Egg packing stations load pallets by hand. The work is heavy and repetitive, and every dropped stack is waste. They need a floor-mounted six-axis palletizing robot arm, complete with a gripper for egg trays. We make industrial robots and sell them through system integrators, who also fit their own tools for other goods and must be able to service the arm on site. An integrator's fitter must be able to renew a motor or the moving cables without returning the arm to us.

The robot picks filled trays from a conveyor and stacks them on pallets that may stand anywhere around it. It works indoors among dust, feathers and the occasional broken egg. It must hold its position when power fails, and a person standing beside it must be able to free one axis at a time. The control cabinet is supplied separately and gives 400 V drives, 24 V and 6 bar air.

| Need | Target or limit |
|---|---|
| Payload, gripper included | 120 kg |
| Reach, turning axis to wrist centre | 2.4 m |
| Turn about the vertical | full circle, its end point settable on site in steps of 20° or finer |
| Turning speed | 100°/s |
| One grip | one to three stacks side by side; trays 300 mm square, stacks 330 mm high, 15 kg each |
| Force on any egg | at most 20 N |
| Placing error | within 2 mm |
| Floor area for mounting | 1.4 × 1.3 m |
| Mass, complete with gripper and mounting | at most 2,500 kg |
| Protection | IP54 |
| Tool face | ISO 9409-1-125-6-M10 |
| Moving on site | fork-lift, forks 150 × 60 mm at 800 mm centres |
| Volume | 2,000 a year |
| Works cost without cabinet | at most €30,000 |

The designer's answer:

**What the arm has to hold up**

1. **Load cases.** The worst case at rest is 120 kg at full reach. Link masses below are my estimates: lower arm 150 kg, elbow with arm tube 210 kg, wrist 110 kg. The egg load is lighter: 45 kg of trays and a gripper of about 45 kg.

2. **Link lengths.** Axis 2 stands 188 mm ahead of axis 1. The lower arm is 950 mm and leans 70°. The upper arm is 1,300 mm long and 225 mm above the elbow. Reach is 188 + 950 sin 70° + √(1,300² + 225²) = 2,400 mm.

**Keeping weight off the elbow**

3. **Axis 3 is driven from the shoulder.** A motor and reducer at the elbow would be simpler, but their 83 kg adds 83 × 9.81 × 0.893 = 0.73 kN m to axis 2. Instead a crank beside the lower arm drives the elbow through a parallel bar. The price is a linked range: axes 2 and 3 may differ by only 65°, where the bar's 392 mm lever has shrunk to 392 cos 65° = 166 mm. Polyurethane dampers begin 0.5° later.

4. **Springs balance the lower arm.** Leaning 70°, it needs about 5.0 kN m: 500 kg at the elbow, with the balancers and part of the bar, and its own weight. That exceeds the drive's 3.4 kN m rating. To balance all of it, a counterweight 0.65 m behind the shoulder would weigh about 780 kg and break the mass limit. Two spring cylinders pull instead. Each pair of nested springs gives 22 N/mm × 405 mm = 8.9 kN, and two of them at a 0.28 m lever give 5.0 kN m.

5. **A counterweight balances the upper arm.** The crank's tail already points backwards, so about 190 kg of grey iron there takes 190 × 9.81 × 0.65 = 1.21 kN m off axis 3. Its rear edge is curved at 640 mm about axis 1, so with the upper arm level no corner swings wider.

**Drives**

| Axis | Needed | Motor × ratio | Rated / peak |
|---|---|---|---|
| 1 | about 2,100 kg m² to accelerate | 16 × 171 | 2,300 / 6,000 N m |
| 2 | about 1,000 N m against the springs, leaning 70° with no payload (120 × 9.81 × 0.893) | 24 × 171 | 3,400 / 9,000 |
| 3 | 230 kg at 1.3 m and 210 kg at about 0.27 m give 3,490; less 1,210, that is 2,280 N m, or 2,830 with the payload 0.47 m beyond the wrist centre | 24 × 171 | 3,400 / 9,000 |
| 4 | about 290 N m, egg load held sideways | 12 × 50.2 | 550 / 1,200 |
| 5 | about 290 N m, egg load | 8 × 79.7 | 570 / 1,200 |
| 6 | 44 N m at rest with a stack at one side only (15 × 9.81 × 0.3) | 3.6 × 81 | 240 / 600 |

Ratings allow for gear losses. At peak torque axis 1 reaches 100°/s in about 0.6 s. A full 120 kg may sit 0.47 m from axes 4 and 5 (550 / 9.81 / 120), less a little for the wrist's own weight, and 0.20 m off axis 6.

6. **Bought reducers where stiffness counts, our own gears elsewhere.** Axes 1, 2, 3 and 6 use cycloidal reducers. Axes 2 and 3 share one reducer and one motor type for cost. Their own bearings carry the arm. Axis 4 needs a hollow centre for cables. A hollow reducer would do it, but four spur gears we hob ourselves serve the cost limit better. Axis 5 adds a bought bevel pair, so its motor lies lengthwise behind the wrist. Two 12 mm pins can carry its peak alone: 1,200 / 0.076 / 113 = 140 MPa in shear.

**Turning a full circle, and stopping**

7. **Axis 1 bearing.** A 630 × 470 × 40 mm crossed-roller ring takes the tilting moment, about 9.7 kN m at full reach before the counterweight helps: 5.0 and 3.5 about axis 2, and 650 kg × 9.81 × 0.188 m. A shim ground to the measured gap keeps the reducer from fighting the ring over height.

8. **A stop that tilts.** A fixed pin would cost (40 + 41) / 422 rad = 11° at each end. This pin tilts 22° either way in the base, so the arm passes 180° both ways. The stop arm hooks into two of 24 pockets, which moves the end point in 15° steps. The pin is soft steel and bends in a crash.

**Structure**

9. **Ductile iron castings.** Hollow shapes with bearing seats, cable rooms and bosses would each need many plates as weldments. At 2,000 a year, patterns pay. The arm tube is 192 mm across at its root, with an 11 mm wall. Beyond its front seal the load bends it with 2.8 kN m, which is 11 MPa, and a few times that at the corners of its cable windows, so stiffness sets the section. Its tapered bearings stand 285 mm apart and the rear one carries about 10 kN.

10. **Elbow.** Two 42CrMo4 stub shafts are drawn into 1:10 cones by M16 screws. They go in from outside the fork, and their outer ends carry the balancers.

**Holding eggs without squeezing them**

11. **Lift from below, press lightly from above.** Suction leaks through pulp trays, and side clamps crush them. Nine 16 mm stainless tines run between the rows of cups, three under each stack. Eggs and pad stress a tine to about 45 MPa when one stack takes the whole force of the pad. A 40 mm cylinder at 1.5 bar gives 188 N, and with the plate's weight 260 N. The 120 mm wide foam pad covers two of a tray's five rows, 12 eggs a stack: 7 N each on three stacks, but 22 N on one. It must be widened to a third row, which gives 14 N.

**Cables that can be renewed**

12. **Two main harnesses part at a bracket in the frame.** The arm harness is renewed alone, because plugs pass every hole and the glands are split. In the arm tube it twists 300° over 1,030 mm, inside the cable's 360° a metre. Motor 6 brings its own leads out through the hollow left trunnion.

**Making**

- Main links: sand-cast and machined. Frame, lower arm, elbow housing and arm tube also have ground seats.
- Motor adapters, board covers, gear covers and wrist cable cover: A356 gravity die-cast, with draft. The cable hood is sand-cast.
- Gears and gear shafts: 16MnCr5, turned, hobbed, case-hardened, ground. Seats bored within 0.07 mm make mesh setting unnecessary for the spur gears.
- Pins, shafts, sleeves, trunnion and tool flange: turned, with the closest fits ground.
- Cover plates, brackets and stop parts: laser- or flame-cut. Handled edges are tumbled, brushed or chamfered.
- Milled edges: the mill chamfers the frame's foot and the motor adapters' rims by 0.4 mm. Other short ones leave the machine square and would cut a fitter's hand; a note to break them with a hand tool before painting isn't in the model yet and must be added.
- Balancers: cold-drawn tube, whose bore needs no machining, with turned ends. Springs are coiled and shot-peened.
- Gripper: 304 tube, bar and sheet, sawn or laser-cut, TIG-welded and passivated.
- Gaskets: die-cut. Stop boot: moulded rubber.
- Bought: motors with brakes and resolvers, reducers, bearings, bevel gears, seals, dampers, plugs, valve, cylinder.

**Assembly and service**

1. Lay the base harness; fit reducer 1, ring bearing, shim, turntable, motor 1 and frame. Screw the frame from below, then bolt three M30 feet to the floor plate.
2. Fit stops, deck cover and battery. Lower the joined arm and crank between the cheeks; push reducers and motors in from outside. Add the counterweight.
3. Fit elbow, arm tube, axis 4 gears, then the bar and arm harness.
4. Screw on the bench-built wrist, then hang the balancers.
5. Fit boards, covers and gripper; fill, calibrate, test.

Motor 1's way out is the opening under the deck cover. The lower arm's hub hangs only 95 mm above the deck, so the motor must be tilted out past it, which is still to be tried. Two M10 jacking screws hold a balancer's springs while it is removed.

**Check against the brief**

| Target | Verdict |
|---|---|
| Payload 120 kg | met by the drives' rated torque, within the load distances above (axis 3: 2,830 of 3,400 N m); life of gears, bearings and balancer springs to be tested |
| Reach | met, 2,400 mm |
| Full circle, end steps | met, ±180° and 15° |
| Turning speed | met, 100°/s at 2,850 rpm |
| One grip | met: 374 mm opening, 45 kg of trays |
| Egg force | missed: 22 N even if one stack's covered eggs share the force evenly; to be tested with the wider pad |
| Placing error | to be tested; 0.15 mm play at axis 5's last wheel is 1.1 mm at the tine tips |
| Floor area | met, 1,240 × 1,130 mm |
| Mass | met on estimate, 2,250 kg |
| IP54 | missed under the base, whose five screw windows and nine 9 mm holes open onto a 10 mm gap and need covers and plugs; the rest to be tested |
| Tool face | met: six M10 on a 125 mm circle, 80 mm recess |
| Fork-lift | openings 200 × 80 mm at 796 mm centres fit; lift to be proof-tested |
| Volume | processes chosen for 2,000 a year; output to be tested |
| Cost | not costed, which must be done before release; shared shoulder drives, own spur gears and steel springs serve it |
| Site service | to be tested, above all motor 1's way out; if it jams, the deck opening must grow |
| Holding and freeing | holding met by spring-applied brakes, the tightest on axis 4 with 16 × 50.2 = 803 N m against 550; freeing met by six buttons on 24 V from the cabinet but, when it is dead, open until the battery pack is added |

Someone pinned by the arm in a power cut must be freed too, and without the cabinet's 24 V the six buttons do nothing. So each robot needs a 24 V, 2 Ah battery pack, to be kept charged beside it, which isn't in the model yet. With the cabinet switched off, the pack's plug is to take the place of the power cable's at the base and feed the buttons through the same two contacts. One brake draws at most 24 / 30 = 0.8 A, so the pack can hold an axis free for 2 / 0.8 = 2.5 hours. Freed under load, axis 3 sinks, so the arm must be slung first.

Weak spots I accept: this gripper and its hose limit axis 5 to 90° each way. The balancers are welded shut, so a broken spring means a new cylinder.

design.py (build123d, millimetres) builds the pieces and their assembly, and ends with product, the parts list, where each made piece names the folder of its shop programs. Its other words: bodies: what moves as one, the first standing still; joins: how the copies of a body hold; joints: a tree, each at 0 in the pose drawn; stops: copies that meet at the end of a range; loops: pins that close a linkage; couples: gears, screws, belts and cables; followers: pushed along until they touch; springs: their two ends; order: each copy with the way it comes from, and how far; show: about six seconds of the product at work; stands: false if it is held, hung or bolted down; mounted: what a wall, door or bench holds; pushed: stays until it is moved on; bends: pressed aside as the other moves; yearly: how many are made in a year; spec: the ratings, loads, sizes and flows of such a product; drives: what moves each axis; tools: tool points with their payload; unit: two parts of one bought reducer or screw; harnesses: wires and cables with their ends, holds and runs, cut to length; tolerances: datums, sizes and fits that matter, by piece. Part 1 of 6:

FILE: design.py
"""Six-axis palletizing robot with a parallel bar: 2.4 m reach, 120 kg, on its floor plate, with an egg-tray gripper."""

import functools
import math
from collections import defaultdict
from contextlib import contextmanager
from typing import NamedTuple

from build123d import *


def polar(radius, angle, at=(0, 0)):
    return at[0] + radius * math.cos(math.radians(angle)), at[1] + radius * math.sin(math.radians(angle))


def circle_of(count, pitch_d, start=0, at=(0, 0)):
    return [polar(pitch_d / 2, start + 360 * k / count, at) for k in range(count)]


def corners(width, height, at=(0, 0)):
    return [(at[0] + i * width / 2, at[1] + j * height / 2) for i, j in ((1, 1), (-1, 1), (-1, -1), (1, -1))]


def mirrored(half):
    """A whole outline from the half with positive second coordinates."""
    return [*half, *((u, -v, *rest) for u, v, *rest in reversed(half) if v)]


# ---------------------------------------------------------------- axes
SHOULDER = SHOULDER_X, SHOULDER_Z = 188, 900
LOWER_ARM, CRANK, ARM_RISE, UPPER_ARM, WRIST = 950, 392, 225, 1300, 200
POSE = {1: -90, 2: 26, 3: -4, 4: 0, 5: 4, 6: 0}
RANGE = {1: (-180, 180), 2: (-70, 70), 3: (-28, 105), 4: (-300, 300), 5: (-120, 120), 6: (-300, 300)}
LINK_RANGE, OVERRUN = 65, 0.5  # the most by which axes 2 and 3 differ; the buffers and dampers begin this far past a range

# ---------------------------------------------------------------- fits and standard parts
LIGHT_PRESS, PINION_PRESS, PRESS, HEAVY_PRESS, SHRINK = 0.02, 0.025, 0.04, 0.06, 0.08  # interference on the diameter
SLIP, REGISTER_PLAY, LEAD_IN, DRAFT, SHEET = 0.04, 0.16, 0.8, 2, 3
EDGE_BREAK, BRUSHED_EDGE = 0.4, 0.25  # on cut edges that a hand meets, by the mill and by the brush
SHIM, GASKET_T, GASKET_FITTED = 0.4, 0.5, 0.4  # shims are chosen from 0.1 to 0.7 to set preload and backlash
FOAM_T, FOAM_FITTED = 3, 2  # closed-cell EPDM gaskets for faces that stay as cast
O_RING_CORD, O_RING_GROOVE, O_RING_ROOM = 3, 2.4, 4
CLIP_T, CLIP_SLOT, CLIP_GROOVES = 2.5, 2.65, {68: 71, 80: 83.5}  # DIN 472: bore and groove
PITCH = {3: 0.5, 4: 0.7, 5: 0.8, 6: 1, 8: 1.25, 10: 1.5, 12: 1.75, 16: 2, 20: 2.5, 24: 3, 30: 3.5}
CLEAR = {3: 3.4, 4: 4.5, 5: 5.5, 6: 6.6, 8: 9, 10: 11, 12: 13.5, 16: 17.5, 20: 22, 30: 35}
CAP_HEAD = {3: (5.5, 2.5), 4: (7, 3), 5: (8.5, 4), 6: (10, 5), 8: (13, 6), 10: (16, 8), 12: (18, 10), 16: (24, 14), 20: (30, 17), 30: (45, 22)}
CLAMPING_D = 9  # holes by which a piece is screwed down for machining
GAUGE_HOLE = 6, 8  # at each axis a gauge goes into one hole of either link, which sets its zero


class Ring(NamedTuple):
    bore: float
    outer: float
    width: float

    @property
    def shaft(self):
        """The middle of m6, against the ring's mean bore."""
        return self.bore + (LIGHT_PRESS if self.bore < 80 else PRESS)

    @property
    def seat(self):
        """The middle of N7 to P7."""
        return self.outer - (LIGHT_PRESS if self.outer < 80 else PRESS)


CRANK_BEARING = Ring(110, 150, 20)  # 61922 C4
CRANK_BEARING_SEAT = CRANK_BEARING.outer + SLIP / 2  # H7: the outer rings slide
ELBOW_BEARING = Ring(70, 110, 31)  # 33014
EYE_BEARING, EYE_RING_W = Ring(45, 68, 32), 25  # GE45UK-2RS
FRONT_BEARING, REAR_BEARING = Ring(160, 220, 38), Ring(100, 150, 32)  # 32932 and 32020
SHAFT_BEARING, TILT_BEARING = Ring(20, 42, 15), Ring(101.6, 134.94, 15.88)  # 32004 and LL420549
SHAFT_SHIM, TILT_SHIM, REAR_SHIM = Ring(35, 41.8, SHIM), Ring(102, 114, SHIM), Ring(100.2, 120, 2)
PINION_BEARING, PINION_SHIM = Ring(15, 35, 11.75), Ring(28, 34.8, SHIM)  # 30202: already on its shaft, it passes the teeth of the pinion's wheel
SHAFT_BOSS_D = 68  # round the seat of a gear shaft's bearing
ELBOW_NUT, EYE_NUT, SPINDLE_NUT = Ring(70, 92, 14), Ring(45, 65, 10), Ring(90, 120, 16)  # the sizes of KM14, KM9 and KM18
FRONT_SEAL, PIPE_SEAL, TILT_SEAL, ELBOW_SEAL = Ring(180, 210, 15), Ring(70, 90, 10), Ring(100, 120, 6), Ring(85, 110, 12)
REAR_SEAL, FORK_SEAL, DRUM_SEAL, END_CAP = Ring(100, 130, 12), Ring(70, 100, 10), Ring(115, 135, 6), Ring(0, 100, 10)
SEAL_SLEEVE = Ring(ELBOW_BEARING.bore + SLIP, ELBOW_SEAL.bore, ELBOW_SEAL.width + 1)
SMALL_KEY = 8, 7, 14  # DIN 6885: width, height, length
PIN_CLIP, PIN_CLIP_SLOT = Ring(42.5, 52, 1.75), 2  # DIN 471 45x1.75
# At rated load and speed axis 2 brings 975 J to its buffer, and axis 3 1050 J to a damper. Squeezed by 45%, a buffer takes 1170 J and a damper 1400 J.
BUFFER_D, BUFFER_H, BUFFER_STUD = 80, 60, 12
DAMPER, DAMPER_H, DAMPER_PLATE_T, DAMPER_TONGUE, DAMPER_SCREWS = (100, 80), 50, 5, 26, [(66, 25), (66, -25)]
PLUGS = {"Oil": (16, 1.5, 10), "Grease": (10, 1, 8), "Blanking": (12, 1.5, 10)}  # DIN 906, which seals in its thread: diameter, pitch, length
DOWEL_D, DOWEL_L = 6, 16
DIAMOND_PLAY = 0.02  # a diamond pin's head is f7


class Motor(NamedTuple):
    square: float
    length: float
    flange: float  # diameter of a round flange; 0 for a square one
    screw_circle: float
    screw: int
    spigot: float
    shaft: float
    rotor: float
    newton_metres: float
    brake: float
    kg: float


MOTORS = {
    "1": Motor(140, 220, 190, 165, 10, 130, 24, 78, 16, 20, 15),
    "2-3": Motor(165, 210, 226, 200, 10, 130, 24, 94, 24, 36, 17),
    "4": Motor(142, 270, 0, 165, 10, 110, 24, 66, 12, 16, 14),
    "5": Motor(114, 230, 0, 130, 8, 95, 19, 56, 8, 12, 9),
    "6": Motor(90, 170, 0, 100, 6, 80, 14, 44, 3.6, 6, 3.6),
}
MOTOR_FLANGE_T, MOTOR_SHAFT_L, MOTOR_SPIGOT_L, MOTOR_LID, PINION_GAP, SOCKET_PITCH = 14, 32, 8, 40, 10, 42


class Reducer(NamedTuple):
    body: float
    length: float
    flange: float
    flange_from: float
    flange_to: float
    output: float
    pilot: float
    motor_face: float
    ratio: int
    kg: float


# The reducers run in fluid grease; each has a plug to fill it and one to drain it
REDUCERS = {
    "1": Reducer(284, 125, 325, 65, 95, 236, 90, 160, 171, 44),
    "2-3": Reducer(328, 140, 386, 85, 123, 270, 100, 175, 171, 66),
    "6": Reducer(124, 61, 164, 16, 41, 112, 50, 81, 81, 6),
}
REDUCER_SEALS = {  # O-rings that keep the grease in: bore, level and facing
    "1": {"case": [(279.2, 110, 0)], "carrier": [(215, 0, -1)]},
    "2-3": {"case": [(278, 140, 1)], "carrier": [(245, 0, -1), (111, 0, -1)]},
    "6": {"case": [], "carrier": []},
}
PILOT_L = 5
CASE_SCREWS = {
    "1": circle_of(12, 304, 15),
    "2-3": [polar(180, 90 + s * a) for s in (1, -1) for a in (10, 20, 30, 50, 60, 70, 90, 110, 150)],
    "6": [polar(72, s * 90 + a) for s in (1, -1) for a in (-50, -15, 15, 50)],
}

# ---------------------------------------------------------------- floor plate and base (x toward the single foot)
PLATE_T, PLATE_L, PLATE_W, PLATE_X, ANCHOR_INSET = 30, 1240, 1130, 35, 70
FEET, FOOT_H, FOOT_SEAT = circle_of(3, 960), 105, 66.5
GROUT_VENTS = circle_of(3, 500, 60)  # under the base; they also hold the plate for chamfering
BASE_PLAN = mirrored([(0, 0, 440), (-163, 440, 20), (-218, 412, -35), (-495, 303, 20)])
REAR_FOOT = [(-170, 340, 10), (-170, 459, 10), (-281, 468, 30), (-289, 340, 10)]
BASE_UNDER, BASE_FLOOR, BASE_CEILING, BASE_DECK, BASE_RING, BASE_WALL = 10, 24, 246, 262, 285, 15
BASE_ROOM_D, BASE_RING_D, PEDESTAL_D, PEDESTAL_Z = 848, 700, 250, 130
DECK_BOSSES, BASE_DRAINS = [(-116, 372), (368, 117), (-366, -150)], circle_of(6, 390)
SLOPE_FOOT, SLOPE_ANGLE, SLOPE_FROM_Y, SLOPE_Y, SLOPE_MIDDLE = (-513, 70), 30, 115, 214, 106
SLOPE_PLATE, SLOPE_T, SLOPE_WINDOW, SLOPE_WINDOW_R = (170, 186), 5, (130, 146), 10
EARTH_AT, EARTH_BOSS_Z, CONTACT_WASHER = (-450, SLOPE_Y), 38, Ring(6.4, 11, 0.7)  # under the connector plate; the boss is masked from the paint
DRAIN_ANGLE, DRAIN_R, DRAIN_Z, DRAIN_D = 205, 34, 112, 12  # reducer 1 drains through its carrier and the pedestal, in line with the access window
SLOPE_SCREWS = corners(150, 166)
FLOOR_SOCKETS = {"Power": -40, "Signal": 22}
SOCKET_SCREWS, SOCKET_CUTOUT, SOCKET_H, HOOD_H = corners(32, 103), (35, 86), 28, 58  # heavy-duty housing, size 16B
BOX_SCREWS = corners(100, 132)
STOP_X, STOP_PIVOT_Z, STOP_TOP, STOP_T, STOP_WAIST, STOP_HEAD, STOP_TILT = -422, 110, 355, 50, 44, 82, 22
CROSS_PIN_D, CROSS_PIN_L = 20, 125
BOOT, BOOT_Z, BOOT_H, BOOT_WALL = (112, 212), 266, 30, 2.5
BOOT_SCREWS = corners(94, 194)
RING_BEARING, RING_Z = Ring(470, 630, 40), 252
RING_SCREWS, FRAME_SCREWS = circle_of(15, 600, 12), circle_of(15, 502, 6)

# ---------------------------------------------------------------- turntable, stop arm and frame (x toward the arm)
TABLE_HUB_Z, TABLE_WEB, TABLE_MOTOR_Z, TABLE_SEAT, TABLE_TOP = 227, (262, 282), 290, 292, 362
HUB_SHIM = Ring(285, REDUCERS["1"].flange, TABLE_HUB_Z - PEDESTAL_Z - REDUCERS["1"].flange_to)
POCKETS, POCKET_W, POCKET_R, POCKET_Z, TABLE_R, LIP_R, LIP_Z = 24, 38, 262, 329, 282, 300, (306, 324)
CABLE_SLOT_R, CABLE_SLOT_W, CABLE_SLOT_ANGLES = 193, 46, (228, 268)
TABLE_DRAINS, TABLE_DOWELS = circle_of(3, 386, 70), circle_of(2, 486)
STOP_ARM_T, STOP_ARM_TIP, STOP_ARM_W, STOP_BOLT_X, WEDGE_T, STOP_LUG_H = 25, 480, 80, 346, 10, 6
GROOVE = Ring(568, 608, 14)
STOP_TOOTH, STOP_LUG_W, STOP_LUG_ARC, STOP_LUG_ANGLE, STOP_LUG_PLAY = (20, 50), 12, 14, 19, 0.4
FLANGE_D, FLANGE_TOP, NECK_D, FRAME_WALL = 660, 402, 456, 15
BOX_X, BOX_Z = (-143, 330), (490, 620)
NECK_SLOPE = (-240, BOX_Z[0] - 35), (BOX_X[0] + 10, BOX_Z[0] + 51)
CHEEK_IN, CHEEK_OUT, CHEEK_FACE, CHEEK_R, RECESS_D = 160, 270, 276, 240, 410
CHEEK = [(-103, 530, 40), (245, 540, 50), (*SHOULDER, CHEEK_R), (-83, 755, 60)]
HUB_FACE, HUB_WEB, REGISTER_L = 130, 84, 24
REGISTERS = REDUCERS["2-3"].body, REDUCERS["2-3"].body + REGISTER_PLAY  # reducer 2 sets the axis; reducer 3 centres on the crank before its case is screwed tight
BALANCER_PIN, BALANCER_Y, BALANCER_LUG_Y, BALANCER_PIN_D = (SHOULDER_X, SHOULDER_Z + 280), 268, 240, 55
LIFTING_EYE = (-108, 945)
PANEL_AT, PANEL, PANEL_BOX, PANEL_H, PANEL_FLANGE_T = (-62, 662), (106, 222), (84, 184), 38, 6
PANEL_SCREWS = corners(84, 204)
BOARD, BOARD_T, BOARD_Z = (66, 160), 1.6, 18
BOARD_SCREWS = [*corners(56, 150), (28, 0), (-28, 0)]
BUTTONS = [(0, 26 * (2.5 - k)) for k in range(6)]
MEMBRANE, MEMBRANE_T = (46, 164), 0.5  # bonded over the buttons, which are pressed through it
PANEL_WINDOW = BOARD[0] + 4, BOARD[1] + 10
GLAND_AT, GLAND_PLATE, GLAND_WINDOW = (SHOULDER_X, 600), (106, 80), (72, 40)
GLAND_SCREWS = corners(88, 62)
CHEEK_GLAND, CHEEK_GLAND_SCREWS, CHEEK_GLAND_BORES, PLUG_WAY_D = (76, 40, 14), [(0, 14), (0, -14)], (12.5, 6), 25  # split, over holes that pass the plugs
NECK_PLATE, NECK_PLATE_T, NECK_PLATE_UP = (66, 160), 1.5, 85
ADAPTER_SCREWS, ADAPTER_T, ADAPTER_R = circle_of(8, 300, 22.5), 14, 169  # its cast rim stays 2 inside the heads of the reducer's screws
FORK_SCREWS = [polar(222, 90 + a) for a in (-62, -24, 24, 62)]
FORK_PLATE_T, FORK_LOOP, FORK_LOOP_AT = 12, (220, 100, 80, 10), (158, 187)
STOP_BLOCK_W, STOP_BLOCK_AT = 60, (88, 672)  # axis 2 buffers
CRANK_PAD_AT, CRANK_PAD_LEAN = (-260, -108, -102), 5  # where the crank meets the axis 3 damper, from axis 2
DECK_COVER_AT, DECK_COVER, DECK_WINDOW, DECK_SCREWS = (35, 46), (220, 220), (194, 194), corners(196, 196)  # motor 1 comes out here
DECK_GLAND_AT, DECK_GLAND, DECK_GLAND_SCREWS = (-65, -54), (64, 40, 18), corners(50, 50)  # on that cover: flange, hole, height
BATTERY_COVER_AT, BATTERY_AT, BATTERY = (231, -50), (273, -50), (44, 104, 36)
BATTERY_SCREWS = [(0, 62), (0, -62)]
# The arm's harness is plugged in at a bracket under the battery cover
BRACKET_AT, BRACKET, BRACKET_FOOT, BRACKET_NECK, BRACKET_SCREWS = (200, 14), (120, 92), (16, 48, 54), 20, [(36, -18), (36, -44)]
BRACKET_PLUGS = {  # plug, hole, place
    "motor4": ("M17 6", 22, (42, 74)), "motor5": ("M17 6", 22, (6, 74)), "motor6": ("M17 6", 22, (-30, 74)),
    "resolvers": ("D-sub 37", (71, 16), (-20, 36)), "tool": ("M12 8", 16, (29, 46)), "air": ("fitting", 12, (48, 32)),
}

# ---------------------------------------------------------------- lower arm, crank, counterweight and bar (origin on axis 2)
ARM_ROWS = [(120, -82, 183, 128), (330, -84, 158, 118), (520, -84, 135, 120), (680, -83, 115, 148), (LOWER_ARM, -82, 82, 148)]  # z, rear, front, half width
ARM_WALL, ARM_HUB_R, ARM_HUB_IN, FORK_GAP, FORK_FACE, FORK_THROAT = 14, 185, 30, 86, 153, 640
ELBOW_SEAT_Y, ARM_RIB, ARM_HOLLOW_X, ARM_HOLLOW_Z = 107, (626, 668), -72, (505, 550)
ARM_CLAMPING, FORK_WEB = [(105, 400), (-25, 400), (0, 780)], 122
FOLD_LEAN, FOLD_OFFSET, FOLD_DAMPER_AT = 68, 88, (-250, -86)  # the arm's sloping face, which the crank's damper meets
STRETCH_DAMPER_R, STRETCH_SEAT_T, LEVER_UNDER, LEVER_PAD_Z = 212, 28, 2, -14  # the damper in the fork meets a pad under the elbow's lever
LEVER_PAD_END = DAMPER[0] / 2 + 2 - STRETCH_DAMPER_R  # from its eye to here the lever is as deep as that pad
RIB_NOTCH_L, RIB_NOTCH_FLOOR = 140, 8  # from the middle of that damper's seat
CRANK_HUB_R, SLOT, CRANK_HALF, CRANK_END, CRANK_WALL = 150, 45, 100, -505, 40
CRANK_CLAMPING, PIN_RECESS_D, WEIGHT_SEAT = [(-190, -5), (-190, -55), (-275, -20)], 66, (-92, 66)
WEIGHT_SCREWS, TROUGH_Z = corners(46, 32, (0, -55)), -4
WEIGHT_SIDE = [(-486, -82, 8), (-850, 138), (-850, -2), (-564, -182, 8)]
WEIGHT_HALF, WEIGHT_R, WEIGHT_SLOPE, WEIGHT_RIB_PITCH, WEIGHT_SLOT_W = 395, 640, 32, 78, 22
BAR_SECTION, EYE_R, EYE_HALF, BAR_FORK_HALF = (70, 80), 50, 40, 70
BAR_RELIEF = [(8, LOWER_ARM - 80), (40, LOWER_ARM - 200), (40, LOWER_ARM - 80)]  # in the fork's throat
EYE_SHOULDER, PIN_CLIP_Z = 7, -BAR_FORK_HALF - 1 - PIN_CLIP_SLOT

# ---------------------------------------------------------------- balancers (origin on the elbow, z toward the rod
CYLINDER_D, CYLINDER_WALL, CYLINDER_FROM, CYLINDER_TO, END_T, END_SPIGOT = 200, 5, 44, 597, 14, 6
EAR_R, EAR_T = 72, 40
JACKING_HOLES = circle_of(2, 140, 40)  # two M10 screws take the springs' load while a cylinder is fitted or taken off
ROD_D, ROD_WALL, ROD_L, ROD_END_D, ROD_END_L, ROD_THREAD, PISTON_T = 50, 8, 540, 92, 56, 36, 20
GUIDE_D, GUIDE_L, GUIDE_RING = 25, 505, Ring(50.3, 80, 12)
GUIDE_SEAT = 24.5
GUIDE_BUSH = Ring(GUIDE_SEAT - 1.5 * PRESS, ROD_D - 2 * ROD_WALL - 0.4, 30)
SPRINGS, SPRING_FREE = {"Outer": (180, 16, 10), "Inner": (138, 12, 14)}, 670  # outside, wire, active coils; the outer one's free length
SPRING_WIRE = "EN 10270-2 FDSiCr, 1550 MPa"  # shot-peened after coiling
SPRING_SPIGOTS, SPRING_STEP = (146, 110), 8  # piston and end wall centre both springs; the inner one stands on the outer one's spigot
PISTON_VENTS, PISTON_VENT_D = circle_of(4, 82), 14  # the air crosses the piston, so that only the rod's volume passes the end wall's vent
PISTON_D, WEAR_BAND, WEAR_BAND_GROOVE = 188.6, Ring(186.8, 189.8, 9.7), (5, 15)  # the band carries the piston in the tube's drawn bore

# ---------------------------------------------------------------- elbow housing and axis 4 (origin on the elbow, x along the arm)
TUBE_AXIS, MOTOR_4_AT, MOTOR_4_X = (0, ARM_RISE), (-215, ARM_RISE), -170
BARREL_R, BARREL_FRONT, LUG_HALF = 128, 112, 82
CONE_L, CONE_TAPER, CONE_RELIEF, DRAW_SCREW_SINK = 52, 0.1, (65, 54), 16  # the elbow shafts' seats
CARRIER_T, CARRIER_NOSE, CARRIER_SCREWS, CARRIER_SINK = 10, 140, circle_of(6, 236, 30), (11, 6.5)
CASE_FACE, CASE_FLOOR, CASE_FRONT, COVER_BACK, COVER_BOSS = -275, -212, -195, -330, -290
CASE_OUTLINE = [(0, 229, 160), (-205, 353, 40), (-260, 290, 40), (-260, 170, 40)]
CASE_ROOM = [(*TUBE_AXIS, 141), (-200, 350, 24), (-255, 285, 24), (-255, 175, 24)]
COVER_SCREWS = [(149, 229), (100, 340), (-20, 378), (-205, 383), (-290, 285), (-290, 175), (-130, 107), (-15, 77.5), (100, 117)]
COVER_DOWELS, COVER_WALL = [(138, 286), (-290, 230)], 20
HOOD_SIDE = [(COVER_BACK, 326), (-356, 326), (-455, 226), (-455, 105), (-425, 72), (COVER_BACK, 72)]
HOOD_HALF, HOOD_WALL, HOOD_FLANGE_T, HOOD_SCREWS = 60, 5, 7, corners(144, 110, TUBE_AXIS)
HOOD_SPOT_FACE = 13, 1  # under the screws' heads
PIPE_GLAND, PIPE_GLAND_SCREWS = (98, 14), corners(80, 80)  # it closes the cable pipe under the hood: flange, height
DUCT_X, DUCT_Z, DUCT_Y, DUCT_SCREWS = (-325, -90), (4, 74), 84, [(-300, 20), (-185, 62)]


class Gear(NamedTuple):
    module: float
    teeth: int
    width: float
    backlash: float = 0.05  # taken off each tooth; the seats' positions leave a mesh 0.05 to 0.15

    @property
    def tip(self):
        return self.module * (self.teeth + 2)


def centres(a, b):
    return a.module * (a.teeth + b.teeth) / 2


MOTOR_4_PINION, LAY_WHEEL, LAY_PINION, TUBE_WHEEL = Gear(1.5, 17, 24, 0.06), Gear(1.5, 110, 20, 0.06), Gear(2, 17, 34), Gear(2, 132, 30)
FIRST, SECOND, SPAN = centres(MOTOR_4_PINION, LAY_WHEEL), centres(LAY_PINION, TUBE_WHEEL), -MOTOR_4_AT[0]
LAY_ANGLE = 180 - math.degrees(math.acos((SECOND**2 + SPAN**2 - FIRST**2) / (2 * SECOND * SPAN)))
LAY_AT, LAY_WHEEL_X, WHEEL_SEAT = polar(SECOND, LAY_ANGLE, TUBE_AXIS), -273, 28
TUBE_WHEEL_X, PULLER_HOLES = CASE_FLOOR - 33, circle_of(2, 170, 90)
# The tube wheel is centred on the rear bearing's journal and drives by an involute spline without play: 32 MPa on half its teeth at 1200 N m
SPLINE, SPLINE_X, WHEEL_SHOULDER_X = Gear(1.5, 64, 10, 0), TUBE_WHEEL_X + 1.5, CASE_FLOOR - 8  # the hob runs out between them
JOURNAL_END, FRONT_BEARING_X, SPINDLE_END, SPINDLE_FLANGE, SPINDLE_BORE = 30, 70, -262, (158, 24), 70  # the tube is parted here
SPINDLE_SCREWS, SPINDLE_SPIGOT = circle_of(10, 132), 100
# The axis 4 stop: the driver turns 154 degrees to the lug of the trailing ring, and that ring 150 more to the peg in the barrel.
TRAILING_RING, TRAILING_PLAY, DRIVER, FINGER_R, LUG_RING = Ring(152.4, 170, 20), 0.4, Ring(106, 162, 10), 98, Ring(168, 192, 10)
TRAILING_END_PLAY = 1.2  # the ring is cut from plate as rolled
DRIVER_HALF, LUG_HALF_ANGLE, FINGER_HALF = 10, 16, 30
PEG_X, PEG_D, PEG_FROM, PEG_TO = 18, 20, 87, BARREL_R + 4

# ---------------------------------------------------------------- arm tube (x from the elbow, about axis 4) and wrist (origin on axis 5)
TUBE_FROM, TUBE_TO, TUBE_R, TUBE_WALL, TUBE_FLAT, TUBE_FLANGE, TUBE_FLANGE_T = 127, 860, (96, 90), 11, 101, 206, 26
WRIST_SCREWS, TUBE_CLAMPING = [*corners(170, 120), *corners(120, 170)], corners(178, 178)
WRIST_SPIGOT, TUBE_SEAT_D, WRIST_DOWEL = 168, 230, [(0, 94)]
TUBE_PADS_X, TUBE_PAD_Z = (270, 740), 99
TUBE_COVER_X, TUBE_COVER, TUBE_WINDOW_X, TUBE_WINDOW = 608, (440, 90), 675, (260, 56)
TUBE_COVER_SCREWS = [*corners(420, 74), *corners(140, 74)]
OUTLET_X, OUTLET_PLATE, OUTLET_WINDOW, ARM_SOCKET_X = 335, (140, 84), (100, 50), 475
OUTLET_SCREWS = corners(122, 66)
HOSE_D, HOLDER_SCREWS = 42, [(0, 36), (0, -36)]
HOLDER_X, HOLDER_H, HOLDER_FOOT, HOLDER_PAD_Y = (660, -372), 56, 4, 134
WRIST_BACK, WRIST_RIGHT, WRIST_LEFT, WRIST_GAP, WRIST_FLOOR, MOTOR_5_X = TUBE_TO - UPPER_ARM, -125, 112, 75, 97, -345
WRIST_SIDE, WRIST_RIM = mirrored([(0, 0, 121), (-165, 62, 60), (-295, 55, 35)]), 16
WRIST_THROAT = mirrored([(130, 130), (-182, 130), (-166, 100), (-158, 55, 20), (-135, 30, 20)])
WRIST_PLUG_Z, WRIST_RELIEF = 115, 84
WRIST_COVER_SCREWS = mirrored([(113, 0), (57, 98), (-110, 114), (-232, 99), (-322, 50)])
WRIST_DOWELS = [(-30, 113), (-270, -90)]
GEAR_COVER_H, CABLE_COVER_H, SHAFT_END_Y, BEVEL_FLOOR_Y = 35, 30, -141, 25
TILT_WHEEL, IDLER_PINION, IDLER_WHEEL, CROSS_PINION = Gear(2.5, 80, 24), Gear(2.5, 17, 26), Gear(2.5, 72, 14), Gear(2.5, 17, 16)
BEVEL_PINION, BEVEL_WHEEL, BEVEL_SHIFT, BEVEL_SEAT = Gear(2.5, 15, 20, 0.05), Gear(2.5, 60, 20, 0.05), 0.35, (-50, -26)
IDLER_X = -centres(TILT_WHEEL, IDLER_PINION)
CROSS_X = IDLER_X - centres(IDLER_WHEEL, CROSS_PINION)
TILT_HALF, TILT_BACK, TILT_NOSE, TRUNNION_Y = 72, -85, 135, 68
TRUNNION_SCREWS = mirrored([polar(36, angle) for angle in (30, 70, 110, 150)])
DRIVE_PINS, DRIVE_PIN, DRIVE_PIN_GRIP = circle_of(2, 76), (12, 60), 17  # they alone carry axis 5's 1200 N m, at 140 MPa in shear
TILT_LID_SCREWS, TILT_SEAT_Y = circle_of(4, 114), WRIST_GAP + TILT_SEAL.width
TILT_SHOULDER_Y, END_CAP_Y = TILT_SEAT_Y + TILT_BEARING.width, WRIST_FLOOR + 2 + TILT_WHEEL.width - END_CAP.width
TILT_NOSE_R, TILT_ROOM, TILT_LID_D = 95, (96, 96, 10), 140
DRUM_D, DRUM_H = DRUM_SEAL.bore, 23  # the left trunnion's flange, on which motor 6's leads wind
LEAD_OUTLET, LEAD_OUTLET_END, LEAD_CHANNEL, LEAD_BORE = (16, 12, 24), 44, (20, 59), 44  # on motor 6, and its way through the tilt housing
TOOL_D, TOOL_T, TOOL_RECESS, TOOL_SCREWS, TOOL_PIN = 160, 24, 80, circle_of(6, 125), [polar(62.5, 90)]  # ISO 9409-1-125-6-M10
OUTPUT_6_SCREWS = circle_of(6, 98, 15)

# ---------------------------------------------------------------- gripper (origin on the tool flange
GRIPPER_W, GRIPPER_TOP, GRIPPER_BOTTOM, GRIPPER_PLATE, GRIPPER_PLATE_T = 1200, 100, -560, (230, 250), 10
RAIL, RAIL_DEPTH, RAIL_WALL, MID_RAIL, WINDOW_H, STRUT_Y = 80, 40, 2, 50, 127, 215
BACK_SHEET_T, BACK_SHEET_TOP, SHEET_SCREWS = 1.5, -153, [(y, -208) for y in (-350, 0, 350)]
TRAY, TRAY_CELL = 300, 47.5  # the trade's tray of 30 eggs
TINES = [TRAY * stack + 2 * TRAY_CELL * k for stack in (-1, 0, 1) for k in (-1, 0, 1)]  # between the rows of cups, three under each of three stacks
TINE_D, TINE_L, TINE_TIP = 16, 330, (8, 24)
CYLINDER_BODY, CYLINDER_Z, CYLINDER_SCREWS, STROKE = (48, 130, 170), 5, corners(70, 50), 100
PRESS_PLATE, PRESS_T, PRESS_SCREWS = (180, 3 * TRAY, 28), 4, [(20, 25), (20, -25)]
PRESS_PAD, PRESS_PAD_X = (120, 60), 110  # squeezed to half, it still stands 6 below the channel's lips
VALVE, VALVE_AT, HOLDER_PAD, GRIPPER_HOLDER_Y = (40, 90, 60), (-10, 125), (30, 92), -195


# ================================================================ sketching and features
PLANES = {"X": Plane.YZ, "Y": Plane.XZ, "Z": Plane.XY}
UNIT = {"X": Vector(1, 0, 0), "Y": Vector(0, 1, 0), "Z": Vector(0, 0, 1)}
CUT, KEEP = Mode.SUBTRACT, Mode.INTERSECT
OPEN_LOGS, FEATURES = [], {}


class Side:
    """A face of a piece, looking out along "way" at a level. Places on it are the piece's other two coordinates."""

    def __init__(self, way, level, frame=Location()):
        self.way, self.level, self.frame = way, level, frame
        self.sign = 1 if way[0] == "+" else -1

    def at(self, u=0, v=0, out=0):
        plane, axis = PLANES[self.way[1]], UNIT[self.way[1]]
        origin = plane.from_local_coords((u, v)) + axis * (self.level + self.sign * out)
        return self.frame * Plane(origin, plane.x_dir, axis * self.sign).location

    def all(self, points, out=0):
        return [self.at(u, v, out) for u, v in points]

    def sunk(self, depth):
        return Side(self.way, self.level - self.sign * depth, self.frame)


def both_sides(half_width):
    return Side("+Y", half_width), Side("-Y", -half_width)


def shifted(points, by):
    return [(u + by[0], v + by[1]) for u, v in points]


def piece(build):
    """Builds a piece once, and keeps the list of its machined features with it."""

    @functools.cache
    @functools.wraps(build)
    def built(*sizes):
        OPEN_LOGS.append([])
        part = build(*sizes)
        FEATURES[id(part)] = OPEN_LOGS.pop()
        return part

    return built


def log(kind, **sizes):
    if OPEN_LOGS:
        OPEN_LOGS[-1].append({"kind": kind, **sizes})


def outline(points):
    """A polygon; a third number rounds that corner."""
    if sum(a[0] * b[1] - a[1] * b[0] for a, b in zip(points, [*points[1:], points[0]])) < 0:
        points = points[::-1]
    with BuildSketch() as sketch:
        with BuildLine():
            Polyline([p[:2] for p in points], close=True)
        make_face()
        for u, v, radius in (p for p in points if len(p) == 3):
            fillet(sketch.vertices().sort_by_distance((u, v, 0))[0], radius)
    return sketch.sketch


def wrap(circles, inset=0):
    """Arcs and their common tangents, anticlockwise round circles (u, v, radius); a negative radius is a hollow."""
    circles = [(Vector(u, v), r - inset) for u, v, r in circles]
    normals = []
    for (a, ra), (b, rb) in zip(circles, circles[1:] + circles[:1]):
        normals.append(math.degrees(math.atan2((b - a).Y, (b - a).X) - math.acos((ra - rb) / (b - a).length)))
    with BuildSketch() as sketch:
        with BuildLine():
            for k, (centre, r) in enumerate(circles):
                following, next_r = circles[(k + 1) % len(circles)]
                sweep_angle = (normals[k] - normals[k - 1]) % 360 - (360 if r < 0 else 0)
                arc = [polar(r, normals[k - 1] + sweep_angle * t, tuple(centre)) for t in (0, 0.5, 1)]
                ThreePointArc(*arc)
                Line(arc[2], polar(next_r, normals[k], tuple(following)))
        make_face()
    return sketch.sketch


def disc(d, at=(0, 0), bore=0):
    with BuildSketch() as sketch:
        with Locations(at):
            Circle(d / 2)
            if bore:
                Circle(bore / 2, mode=CUT)
    return sketch.sketch


def oblong(width, height, radius=0, at=(0, 0)):
    with BuildSketch() as sketch:
        with Locations(at):
            RectangleRounded(width, height, radius) if radius else Rectangle(width, height)
    return sketch.sketch


def between(u0, u1, v0, v1, radius=0):
    return oblong(abs(u1 - u0), abs(v1 - v0), radius, ((u0 + u1) / 2, (v0 + v1) / 2))


def octagon(width, height, corner, radius=4):
    u, v = width / 2, height / 2
    return outline(mirrored([(u, v - corner, radius), (u - corner, v, radius), (corner - u, v, radius), (-u, v - corner, radius)]))


def arc_slot(radius, width, start, end):
    with BuildSketch() as sketch:
        with BuildLine(mode=Mode.PRIVATE):
            path = CenterArc((0, 0), radius, start, end - start)
        SlotArc(path, width)
    return sketch.sketch


def laid(sketch, axis, level):
    return (Pos(UNIT[axis] * level) * PLANES[axis].location * sketch).face()


def pad(sketch, axis, start, end, draft=0, edge=0, edges=0, mode=Mode.ADD, frame=Location()):
    """Extrudes a sketch along an axis between two levels; edge rounds the far rim, edges both rims."""
    face, way = laid(sketch, axis, start), UNIT[axis] * math.copysign(1, end - start)
    face = face if face.normal_at().dot(way) > 0 else -face
    solid = extrude(face, abs(end - start), dir=way, taper=draft, mode=Mode.PRIVATE).solid()
    if edge or edges:
        ends = solid.faces().sort_by(Axis((0, 0, 0), way))
        solid = solid.fillet(edge or edges, ends[-1].edges() + (ends[0].edges() if edges else []))
    add(frame * solid, mode=mode)


def blend(sections, axis, mode=Mode.ADD, ruled=True):
    """Lofts through (level, sketch) rows."""
    loft([laid(sketch, axis, level) for level, sketch in sections], ruled=ruled, mode=mode)


def spun(profile, places=(Location(),), mode=Mode.ADD):
    """Revolves (radius, height) points about the z of each place."""
    solid = revolve(laid(outline(profile), "Y", 0), Axis.Z, mode=Mode.PRIVATE).solid()
    add([place * solid for place in places], mode=mode, clean=False)


def stepped(start, steps, way, edge):
    """(radius, z) points along steps (diameter, to z[, edge]), with each outside corner chamfered. way: 1 a shaft, -1 a bore."""
    points = []
    for k, (d, end, *own) in enumerate(steps):
        r, c = d / 2, own[0] if own else edge
        free = [c and (not 0 <= j < len(steps) or way * (d - steps[j][0]) > 2 * c) for j in (k - 1, k + 1)]
        points += [(r - way * c, start), (r, start + c)] if free[0] else [(r, start)]
        points += [(r, end - c), (r - way * c, end)] if free[1] else [(r, end)]
        start = end
    return points


def turned(start, outside, inside=(), edge=LEAD_IN, taper=0):
    """A lathe piece along z, from steps (diameter, to z) outside and inside; a bore of 0 is solid, and the first step may taper toward the start."""
    outer = stepped(start, outside, 1, edge)
    if taper:
        outer = [(r - taper * (outside[0][1] - z) / 2, z) for r, z in outer[:2]] + outer[3:]
    inner = stepped(start, [(d, z, *own, edge if d else 0) for d, z, *own in inside or [(0, outside[-1][1])]], -1, edge)
    spun(outer + inner[::-1])
    log("turned", outer=outer, inner=inner)


def threaded(d, pitch, start, end):
    """An outside thread, from its free end."""
    log("thread", d=d, pitch=pitch, start=start, end=end)


def bored(side, d, depth, at=(0, 0), fit=True, through=False):
    """A round seat; one that fits has a lead-in."""
    r, c = d / 2, LEAD_IN
    mouth = [(r, -c), (r + c, 0)] if fit else [(r, 0)]
    spun([(0, 0), (0, -depth), (r, -depth), *mouth], [side.at(*at)], CUT)
    log("bore", places=[side.at(*at)], d=d, depth=depth, fit=fit, through=through)


def coned(side, d, small, taper):
    """Opens a bore to a cone, with a lead-in."""
    r, c, depth = d / 2, LEAD_IN, (d - small) / taper
    spun([(0, 0), (0, -depth - 1), ((small - taper) / 2, -depth - 1), (r - c * taper / 2, -c), (r + c, 0)], [side.at()], CUT)
    log("cone", places=[side.at()], d=d, small=small, depth=depth)


def spigot(side, d, depth, outer, at=(0, 0), fit=True):
    """Clears a ring out to "outer" and leaves a round boss; without a fit it is a groove."""
    r, c = d / 2, LEAD_IN
    mouth = [(r - c, 0), (r, -c)] if fit else [(r, 0)]
    spun([*mouth, (r, -depth), (outer / 2, -depth), (outer / 2, 0)], [side.at(*at)], CUT)
    log("spigot", places=[side.at(*at)], d=d, depth=depth, outer=outer, fit=fit)


def broken(face, size=EDGE_BREAK, holes=False):
    """Chamfers the outline of a flat face, and if asked its holes."""
    rims = [face.outer_wire(), *(face.inner_wires() if holes else ())]
    for rim in rims:
        log("edge break", places=[Plane(face).location], rim=rim, size=size, hole=rim is not rims[0])
    chamfer([edge for rim in rims for edge in rim.edges()], size)


def brushed(*faces):
    """The edges of these faces are broken by the deburring brush."""
    log("brushed", places=[])
    chamfer(list(dict.fromkeys(edge for face in faces for edge in face.edges())), BRUSHED_EDGE)


def end_faces(builder, axis=Axis.Z):
    first, *_, last = builder.faces().sort_by(axis)
    return first, last


def drill_point(d, depth, through):
    return [(d / 2, -depth), (0, -depth - (0 if through else 0.3 * d)), (0, 0)]


def drilled(side, points, d, depth, sink=None, through=True, kind="hole"):
    """Plain holes; sink is a counterbore (diameter, depth)."""
    mouth = [(sink[0] / 2, 0), (sink[0] / 2, -sink[1]), (d / 2, -sink[1])] if sink else [(d / 2, 0)]
    spun(mouth + drill_point(d, depth, through), side.all(points), CUT)
    log(kind, places=side.all(points), d=d, depth=depth, sink=sink, through=through)


def reamed(side, points, d, depth, through=False):
    drilled(side, points, d, depth, through=through, kind="ream")


def gauge_hole(side, at):
    reamed(side, [at], *GAUGE_HOLE)


def shoulder_rim(radius, centre=Location()):
    """Where the gauge holes of axes 2 and 3 lie."""
    return Side("+X", radius, centre * Rot(0, 15, 0))


def clamping(side, points, depth):
    drilled(side, points, CLAMPING_D, depth, kind="clamping")


def tapped(side, points, d, depth, through=False, pitch=None):
    """Tapped holes; a blind one is drilled three pitches deeper."""
    pitch = pitch or PITCH[d]
    core = round(d - pitch, 1)
    end = drill_point(d, depth, True) if through else [(d / 2, -depth), (core / 2, -depth), *drill_point(core, depth + 3 * pitch, False)]
    spun([(d / 2, 0), *end], side.all(points), CUT)
    log("tap", places=side.all(points), d=d, depth=depth, pitch=pitch, core=core, through=through)


def flank(module, teeth, backlash, shift=0):
    """(radius, half angle of the gap) up one involute flank, from the root to just past the tip."""
    pitch_r, alpha = module * teeth / 2, math.radians(20)
    base, root, top = pitch_r * math.cos(alpha), pitch_r + (shift - 1.25) * module, pitch_r + (shift + 1.05) * module
    half = (math.pi * module / 2 - 2 * shift * module * math.tan(alpha) + backlash) / (2 * pitch_r) - math.tan(alpha) + alpha
    low = max(base, root)
    rolls = [(r, math.acos(min(base / r, 1))) for r in ([root] if root < base else []) + [low, (low + top) / 2, top]]
    return [(r, math.degrees(half + math.tan(a) - a)) for r, a in rolls]


def tooth_gap(rows):
    """The gap between two teeth, about +x."""
    left, right = [polar(r, a) for r, a in rows], [polar(r, -a) for r, a in rows]
    with BuildSketch() as sketch:
        with BuildLine():
            Polyline(*left[-3::-1], *right[:-2])
            ThreePointArc(*right[-3:])
            Polyline(right[-1], (rows[-1][0] + 1, 0), left[-1])
            ThreePointArc(*left[-3:])
        make_face()
    return sketch.sketch


def toothed(gear, start):
    """Cuts involute teeth, with a tooth on +x."""
    gap = extrude(laid(tooth_gap(flank(gear.module, gear.teeth, gear.backlash)), "Z", start), gear.width, dir=(0, 0, 1), mode=Mode.PRIVATE)
    with PolarLocations(0, gear.teeth, 180 / gear.teeth):
        add(gap, mode=CUT, clean=False)
    log("teeth", gear=gear, start=start)


def splined(gear, start, end):
    """Broaches a hub for a shaft with these teeth."""
    pitch_r, slant = gear.module * gear.teeth / 2, math.tan(math.radians(20))
    side = [(pitch_r + h * gear.module, gear.module * (math.pi / 4 - h * (slant - math.pi / 2 / gear.teeth))) for h in (-1.25, 1.25)]
    tooth = [(u, -v) for u, v in side] + side[::-1]
    points = [polar(math.hypot(u, v), 360 * k / gear.teeth + math.degrees(math.atan2(v, u))) for k in range(gear.teeth) for u, v in tooth]
    pad(outline(points), "Z", start, end, mode=CUT)
    log("spline", points=points, start=start, end=end)


def key_seat(d, key, middle):
    """A round-ended seat on the +x side of a shaft."""
    width, height, length = key
    depth = height / 2 + 0.5
    pad(wrap([(0, middle + s * (length - width) / 2, width / 2) for s in (1, -1)]), "X", d / 2 - depth, d / 2 + 1, mode=CUT)
    log("key seat", places=[Side("+X", d / 2).at(0, middle)], width=width, length=length, depth=depth)


def keyway(d, key, start, end):
    top = d / 2 + key[1] / 2 - 0.2
    pad(between(0, top, -key[0] / 2, key[0] / 2), "Z", start, end, mode=CUT)
    log("keyway", width=key[0], top=top, start=start, end=end)


def tube(width, height, wall, length):
    """A length of rectangular hollow section along z."""
    pad(oblong(width, height, 2 * wall), "Z", -length / 2, length / 2)
    pad(oblong(width - 2 * wall, height - 2 * wall, wall), "Z", -length / 2, length / 2, mode=CUT)
    log("stock", section={"type": "box", "w": width, "h": height, "wall": wall, "r": 2 * wall}, start=-length / 2, end=length / 2)


def pipe(d, wall, length):
    """A length of round tube, or with no wall of bar, standing on z = 0."""
    pad(disc(d, bore=d - 2 * wall if wall else 0), "Z", 0, length)
    log("stock", section={"type": "tube", "d": d, "wall": wall} if wall else {"type": "round", "d": d}, start=0, end=length)


def slope(y):
    """The frame of one sloping rear face of the base: z out of it, y up it."""
    x, z = polar(SLOPE_MIDDLE, 90 - SLOPE_ANGLE, SLOPE_FOOT)
    out = polar(1, 180 - SLOPE_ANGLE)
    return Plane((x, y, z), (0, -1, 0), (out[0], 0, out[1])).location


ADAPTER_H = REDUCERS["2-3"].motor_face - REDUCERS["2-3"].length
BUFFER_SEATS = [Side("+X", SHOULDER_X + STOP_BLOCK_W / 2), Side("-X", SHOULDER_X - STOP_BLOCK_W / 2)]
CRANK_PAD, FOLD_FACE = Pos(CRANK_PAD_AT) * Rot(0, CRANK_PAD_LEAN, 0), Rot(0, FOLD_LEAN, 0) * Pos(0, 0, FOLD_OFFSET)
DAMPER_SEATS = {  # each is met squarely: as axis 3 rises, as the parallelogram folds, and as it stretches
    "Frame": Side("+Z", -DAMPER_H, Pos(SHOULDER_X, 0, SHOULDER_Z) * Rot(0, RANGE[3][0] - OVERRUN, 0) * CRANK_PAD),
    "Crank": Side("+Z", -DAMPER_H, Rot(0, -LINK_RANGE - OVERRUN, 0) * FOLD_FACE * Pos(FOLD_DAMPER_AT)),
    "Lower arm": Side("+Z", -DAMPER_H, Pos(0, 0, LOWER_ARM) * Rot(0, -LINK_RANGE - OVERRUN, 0) * Pos(-STRETCH_DAMPER_R, 0, LEVER_PAD_Z) * Rot(0, 0, 180)),
}
PORTS = {  # plug, face, places, wall
    "Base": [("Oil", Side("+X", PEDESTAL_D / 2, Rot(0, 0, DRAIN_ANGLE)), [(0, DRAIN_Z)], PEDESTAL_D / 2 - DRAIN_R + DRAIN_D / 2),
             ("Grease", Side("+X", BASE_RING_D / 2, Rot(0, 0, 24)), [(0, RING_Z + RING_BEARING.width / 2)], 36),
             ("Blanking", Side("+Z", BASE_DECK + 8), DECK_BOSSES, BASE_DECK + 8 - BASE_CEILING)],  # the clamping holes, opened out and tapped afterwards
    "Turntable": [("Grease", Side("+Z", TABLE_WEB[1]), [polar(118, 45)], 25)],
    "Motor adapter": [("Grease", Side("+Z", ADAPTER_H), circle_of(2, 242, 90), ADAPTER_H - 7)],
    "Balancer cap": [("Grease", Side("-Z", 0), [(0, -82)], END_T + END_SPIGOT)],  # a lance greases the bore through it
    "Elbow housing": [("Oil", Side("+X", CASE_FRONT), [(-195, 345), (-120, 130)], 14)],
    "Wrist housing": [("Oil", Side("+Z", WRIST_PLUG_Z), [(CROSS_X, -50)], 36), ("Oil", Side("+X", WRIST_THROAT[4][0]), [(0, 0)], 18)],
    "Reducer 6 case": [("Grease", Side("+X", REDUCERS["6"].flange / 2, Rot(0, 0, turn)), [(0, 24)], 30) for turn in (0, 180)],
}


def damper_foot(margin=0):
    length, width = DAMPER
    return oblong(length + DAMPER_TONGUE + 2 * margin, width + 2 * margin, 4, (DAMPER_TONGUE / 2, 0))


def plug_holes(name):
    for kind, seat, points, wall in PORTS[name]:
        d, pitch, length = PLUGS[kind]
        if wall <= 2.5 * length:
            tapped(seat, points, d, wall, through=True, pitch=pitch)
        else:
            drilled(seat, points, d - pitch, wall, through=wall < 50)
            tapped(seat, points, d, length + 3, pitch=pitch)


class Clamp(NamedTuple):
    """A cable clamp on a stud: the face and place that it is screwed into, its size, and the bundle's way on that face."""

    side: Side
    at: tuple
    size: str
    angle: float


CLAMP_SIZES = {"Trunk": (28, 40), "Long arm": (22, 92), "Arm": (22, 38), "Short arm": (22, 20), "Branch": (14, 70), "Hood": (18, 78), "Wrist": (12.5, 13)}  # bundle, height

CLAMPS = {
    "Base": {"inlet": Clamp(Side("+Z", BASE_FLOOR), (-330, 100), "Trunk", 90), "base": Clamp(Side("+Z", BASE_FLOOR), (-200, -290), "Trunk", 145)},
    "Frame": {"neck": Clamp(Side("-X", NECK_D / 2 - FRAME_WALL - 3, Rot(0, 0, 248)), (0, 425), "Trunk", 90), "wall": Clamp(Side("+X", BOX_X[0] + FRAME_WALL), (80, 543), "Trunk", 0),
              "floor": Clamp(Side("+Z", BOX_Z[0] + FRAME_WALL), (120, 205), "Arm", -30), "ceiling": Clamp(Side("-Z", BOX_Z[1] - FRAME_WALL), (134, -135), "Arm", -20)},
    "Lower arm": {"hub": Clamp(Side("-Y", HUB_WEB), (88, 105), "Long arm", 90), "fork": Clamp(Side("-Y", FORK_GAP), (45, 690), "Arm", 90)},
    "Elbow housing": {"lever": Clamp(Side("+Y", EYE_HALF), (-235, 36), "Short arm", 0), "web": Clamp(Side("-Y", -EYE_HALF), (-160, 62), "Branch", 0)},
    "Gear cover": {"hood": Clamp(Side("-X", COVER_BACK), (16, 145), "Hood", 90)},
    "Arm tube": {"tube": Clamp(Side("+Z", -78), (570, 0), "Hood", 0)},
    "Wrist housing": {"wrist": Clamp(Side("+Y", WRIST_FLOOR), (-125, -48), "Wrist", -45)},
    "Trunnion": {"trunnion": Clamp(Side("+X", DRUM_D / 2, Rot(0, 0, 230)), (0, WRIST_FLOOR + 16.5), "Wrist", 0)},
}


def clamp_boss(clamp):
    pad(disc(24), "Z", -8, 0, frame=clamp.side.at(*clamp.at))


def clamp_holes(name, wall):
    for clamp in CLAMPS[name].values():
        tapped(clamp.side, [clamp.at], 8, wall or 12, through=bool(wall))


# ================================================================ base and axis 1
def motor_screws(size):
    motor = MOTORS[size]
    return circle_of(4, motor.screw_circle, 0 if motor.flange else 45)


def output_screws(size):
    """Three screws through each of a reducer's three carrier posts."""
    scale_by = REDUCERS[size].output / 270
    return [polar(round(r * scale_by), post + a) for post in (60, 180, 300) for r, a in ((100, -9), (100, 9), (72, 0))]


def stop_pocket(wall=0):
    """The vee in which the stop pin tilts, across the base."""
    r = STOP_WAIST / 2 + 1 + wall
    return wrap([(0, STOP_PIVOT_Z, r), *((*polar(200, 90 + s * STOP_TILT, (0, STOP_PIVOT_Z)), r - 1) for s in (-1, 1))])


def slope_cut(inset):
    foot = (SLOPE_FOOT[0] + inset / math.cos(math.radians(SLOPE_ANGLE)), SLOPE_FOOT[1])
    low, high = polar(-60, 90 - SLOPE_ANGLE, foot), polar(260, 90 - SLOPE_ANGLE, foot)
    return outline([low, high, (low[0], high[1])])


@piece
def make_floor_plate():
    with BuildPart() as plate:
        pad(oblong(PLATE_L, PLATE_W, 60, (PLATE_X, 0)), "Z", 0, PLATE_T)
        by_front_foot = PLATE_X + PLATE_L / 2 - ANCHOR_INSET, 0
        drilled(Side("+Z", PLATE_T), [*corners(PLATE_L - 2 * ANCHOR_INSET, PLATE_W - 2 * ANCHOR_INSET, (PLATE_X, 0)), by_front_foot], 25, PLATE_T)  # for M24 anchors
        broken(plate.faces().sort_by(Axis.Z)[-1], LEAD_IN, holes=True)
        tapped(Side("+Z", PLATE_T), FEET, 30, PLATE_T, through=True)
        clamping(Side("+Z", PLATE_T), GROUT_VENTS, PLATE_T)
    return plate.part


@functools.cache
def base_body():
    with BuildPart() as body:
        pad(wrap(BASE_PLAN), "Z", BASE_UNDER, BASE_DECK, DRAFT, edge=8)
        for s in (1, -1):
            pad(between(s * 10, -s * 300, -180, 180), "Z", 140, 0, 2 * DRAFT, mode=CUT, frame=slope(s * SLOPE_FROM_Y))
            pad(outline([(x, s * y, *r) for x, y, *r in REAR_FOOT]), "Z", BASE_UNDER, FOOT_H, DRAFT, edge=4)
            blend([(FOOT_H - 10, between(405, 506, s * 54, s * 80, 6)), (BASE_DECK - 6, between(405, 428, s * 59, s * 75, 6))], "Z")
        pad(between(405, 520, -86, 86, 14), "Z", BASE_UNDER, FOOT_H, DRAFT, edge=4)
        for foot in FEET:
            pad(disc(76, foot), "Z", BASE_UNDER, 0, 5)
        pad(disc(BASE_RING_D), "Z", BASE_DECK, BASE_RING, 10, edge=4)
        pad(between(-36, 36, 330, 420, 8), "Z", BASE_DECK, BASE_DECK + 14, 5)  # calibration pad
        for boss in DECK_BOSSES:
            pad(disc(34, boss), "Z", BASE_DECK, BASE_DECK + 8, 10)
        pad(oblong(BOOT[0] + 4, BOOT[1] + 4, 10, (STOP_X, 0)), "Z", BASE_DECK, BOOT_Z, 10)
    return body.part


@functools.cache
def base_room():
    """The cable room round the pedestal, with its openings."""
    with BuildPart() as room:
        spun([(0, BASE_FLOOR), (BASE_ROOM_D / 2, BASE_FLOOR, 10), (BASE_ROOM_D / 2 - 8, BASE_CEILING, 10), (0, BASE_CEILING)])
        pad(outline(mirrored([(-180, 348), (-490, 292, 20)])), "Z", BASE_FLOOR, BASE_CEILING)
        for s in (1, -1):
            pad(slope_cut(BASE_WALL + 3), "Y", s * (SLOPE_FROM_Y - BASE_WALL), s * 400, mode=CUT)
        pad(stop_pocket(BASE_WALL), "X", -520, STOP_X + STOP_T / 2 + 3 + BASE_WALL, mode=CUT)
        spun([(0, 0), (PEDESTAL_D / 2 + 30, 0), (PEDESTAL_D / 2, 70, 40), (PEDESTAL_D / 2, PEDESTAL_Z), (0, PEDESTAL_Z)], mode=CUT)
        spun([(270, 222), (322, 222), (345, BASE_CEILING + 1), (270, BASE_CEILING + 1)], mode=CUT)
        pad(disc(560), "Z", 200, BASE_RING + 10)
        for k in range(5):  # windows for the driver under the frame's screws
            pad(arc_slot(251, 56, 72 * k - 12, 72 * k + 36), "Z", BASE_UNDER, BASE_FLOOR + 1)
        for s in (1, -1):
            pad(oblong(*SLOPE_WINDOW, SLOPE_WINDOW_R), "Z", -2 * BASE_WALL, 0, frame=slope(s * SLOPE_Y))
    return room.part


@functools.cache
def base_casting():
    with BuildPart() as casting:
        add(base_body())
        add(base_room(), mode=CUT)
        pad(disc(26, EARTH_AT), "Z", BASE_FLOOR, EARTH_BOSS_Z, 5)
        pad(disc(PEDESTAL_D - 20), "Z", BASE_UNDER, PEDESTAL_Z - 46, 12, edge=12, mode=CUT)
        pad(stop_pocket(), "X", STOP_X - STOP_T / 2 - 1, STOP_X + STOP_T / 2 + 1, mode=CUT)
    return casting.part


@piece
def make_base():
    with BuildPart() as base:
        add(base_casting())
        bored(Side("+Z", BASE_RING), RING_BEARING.outer + REGISTER_PLAY, BASE_RING - RING_Z)
        tapped(Side("+Z", RING_Z), RING_SCREWS, 12, 30, through=True)
        bored(Side("+Z", PEDESTAL_Z), REDUCERS["1"].pilot, PILOT_L + 2)
        tapped(Side("+Z", PEDESTAL_Z), output_screws("1"), 16, 33)
        for foot in FEET:
            bored(Side("+Z", FOOT_H), 58, FOOT_H - FOOT_SEAT, foot, fit=False)
            bored(Side("-Z", 0), CLEAR[30], FOOT_SEAT, foot, fit=False, through=True)
        clamping(Side("+Z", BASE_DECK + 8), DECK_BOSSES, BASE_DECK + 8 - BASE_CEILING)
        clamping(Side("-Z", BASE_UNDER), DECK_BOSSES + BASE_DRAINS, BASE_FLOOR - BASE_UNDER)
        tapped(Side("+Z", BOOT_Z), shifted(BOOT_SCREWS, (STOP_X, 0)), 6, 13)
        reamed(Side("-X", SLOPE_FOOT[0]), [(0, STOP_PIVOT_Z)], CROSS_PIN_D, CROSS_PIN_L + 4)
        for s in (1, -1):
            tapped(Side("+Z", 0, slope(s * SLOPE_Y)), SLOPE_SCREWS, 6, 11)
        tapped(Side("+Z", EARTH_BOSS_Z), [EARTH_AT], 6, 13)
        plug_holes("Base")
        drilled(Side("+Z", PEDESTAL_Z - PILOT_L - 2), [polar(DRAIN_R, DRAIN_ANGLE)], DRAIN_D, PEDESTAL_Z - PILOT_L - 2 - DRAIN_Z, through=False)
        gauge_hole(Side("+Z", BASE_DECK + 14), (0, 385))
        clamp_holes("Base", BASE_FLOOR - BASE_UNDER)
    return base.part


def cover_plate(size, screws, thickness=SHEET):
    pad(oblong(*size, 8), "Z", 0, thickness)
    for at in screws:
        pad(disc(CLEAR[6], at), "Z", 0, thickness, mode=CUT)


@piece
def make_cover_gasket(size, window, radius, screws, thickness):
    with BuildPart() as sheet:
        cover_plate(size, screws, thickness)
        pad(oblong(*window, radius), "Z", 0, thickness, mode=CUT)
    return sheet.part


def make_plate_gasket():
    return make_cover_gasket(SLOPE_PLATE, SLOPE_WINDOW, SLOPE_WINDOW_R, tuple(SLOPE_SCREWS), FOAM_T)


@piece
def make_connector_plate():
    with BuildPart() as plate:
        cover_plate(SLOPE_PLATE, SLOPE_SCREWS, SLOPE_T)
        for u in FLOOR_SOCKETS.values():
            pad(oblong(*SOCKET_CUTOUT, 2, (u, 0)), "Z", 0, SLOPE_T, mode=CUT)
            tapped(Side("+Z", SLOPE_T), shifted(SOCKET_SCREWS, (u, 0)), 4, SLOPE_T, through=True)
    return plate.part


@piece
def make_access_plate():
    with BuildPart() as plate:
        cover_plate(SLOPE_PLATE, SLOPE_SCREWS, SLOPE_T)
        pad(oblong(80, 50, 10), "Z", 0, SLOPE_T, mode=CUT)
        tapped(Side("+Z", SLOPE_T), BOX_SCREWS, 4, SLOPE_T, through=True)
    return plate.part


@piece
def make_stop_pin():
    """Left soft, so that it bends in a crash. Its origin is the pivot."""
    waist, head, top = STOP_WAIST / 2, STOP_HEAD / 2, STOP_TOP - STOP_PIVOT_Z
    with BuildPart() as pin:
        pad(outline(mirrored([(top, head, 5), (top - 24, head, 5), (top - 46, waist, 20), (-waist, waist, 21)])), "Z", 0, STOP_T)
        drilled(Side("+Z", STOP_T), [(0, 0)], CROSS_PIN_D + 0.25, STOP_T)
    return pin.part


@piece
def make_cross_pin():
    with BuildPart() as pin:
        turned(0, [(CROSS_PIN_D - 0.1, CROSS_PIN_L - 40), (CROSS_PIN_D + PRESS, CROSS_PIN_L)], [(12, CROSS_PIN_L)])
        tapped(Side("+Z", CROSS_PIN_L), [(0, 0)], 14, 18, through=True, pitch=2)  # for the puller
    return pin.part


@functools.cache
def boot_form(inset=0):
    """The boot's stepped outside, or with an inset its inside."""
    folds = [(0, 80, 180), (11, 76, 168), (13, 70, 136), (20, 67, 124), (22, 61, 88), (BOOT_H, 58, 62)]
    with BuildPart() as form:
        blend([(max(z - inset, 0), oblong(w - 2 * inset, h - 2 * inset, 6 - inset)) for z, w, h in folds], "Z")
    return form.part


@piece
def make_stop_boot():
    with BuildPart() as boot:
        pad(oblong(*BOOT, 8), "Z", 0, BOOT_WALL)
        add(boot_form())
        add(boot_form(BOOT_WALL), mode=CUT)
        pad(oblong(STOP_T - 0.4, STOP_WAIST - 0.4), "Z", BOOT_H - BOOT_WALL, BOOT_H, mode=CUT)
        with Locations(BOOT_SCREWS):
            Hole(CLEAR[6] / 2)
    return boot.part


@piece
def make_boot_frame():
    with BuildPart() as frame:
        cover_plate(BOOT, BOOT_SCREWS)
        pad(oblong(82, 182, 7), "Z", 0, SHEET, mode=CUT)
    return frame.part
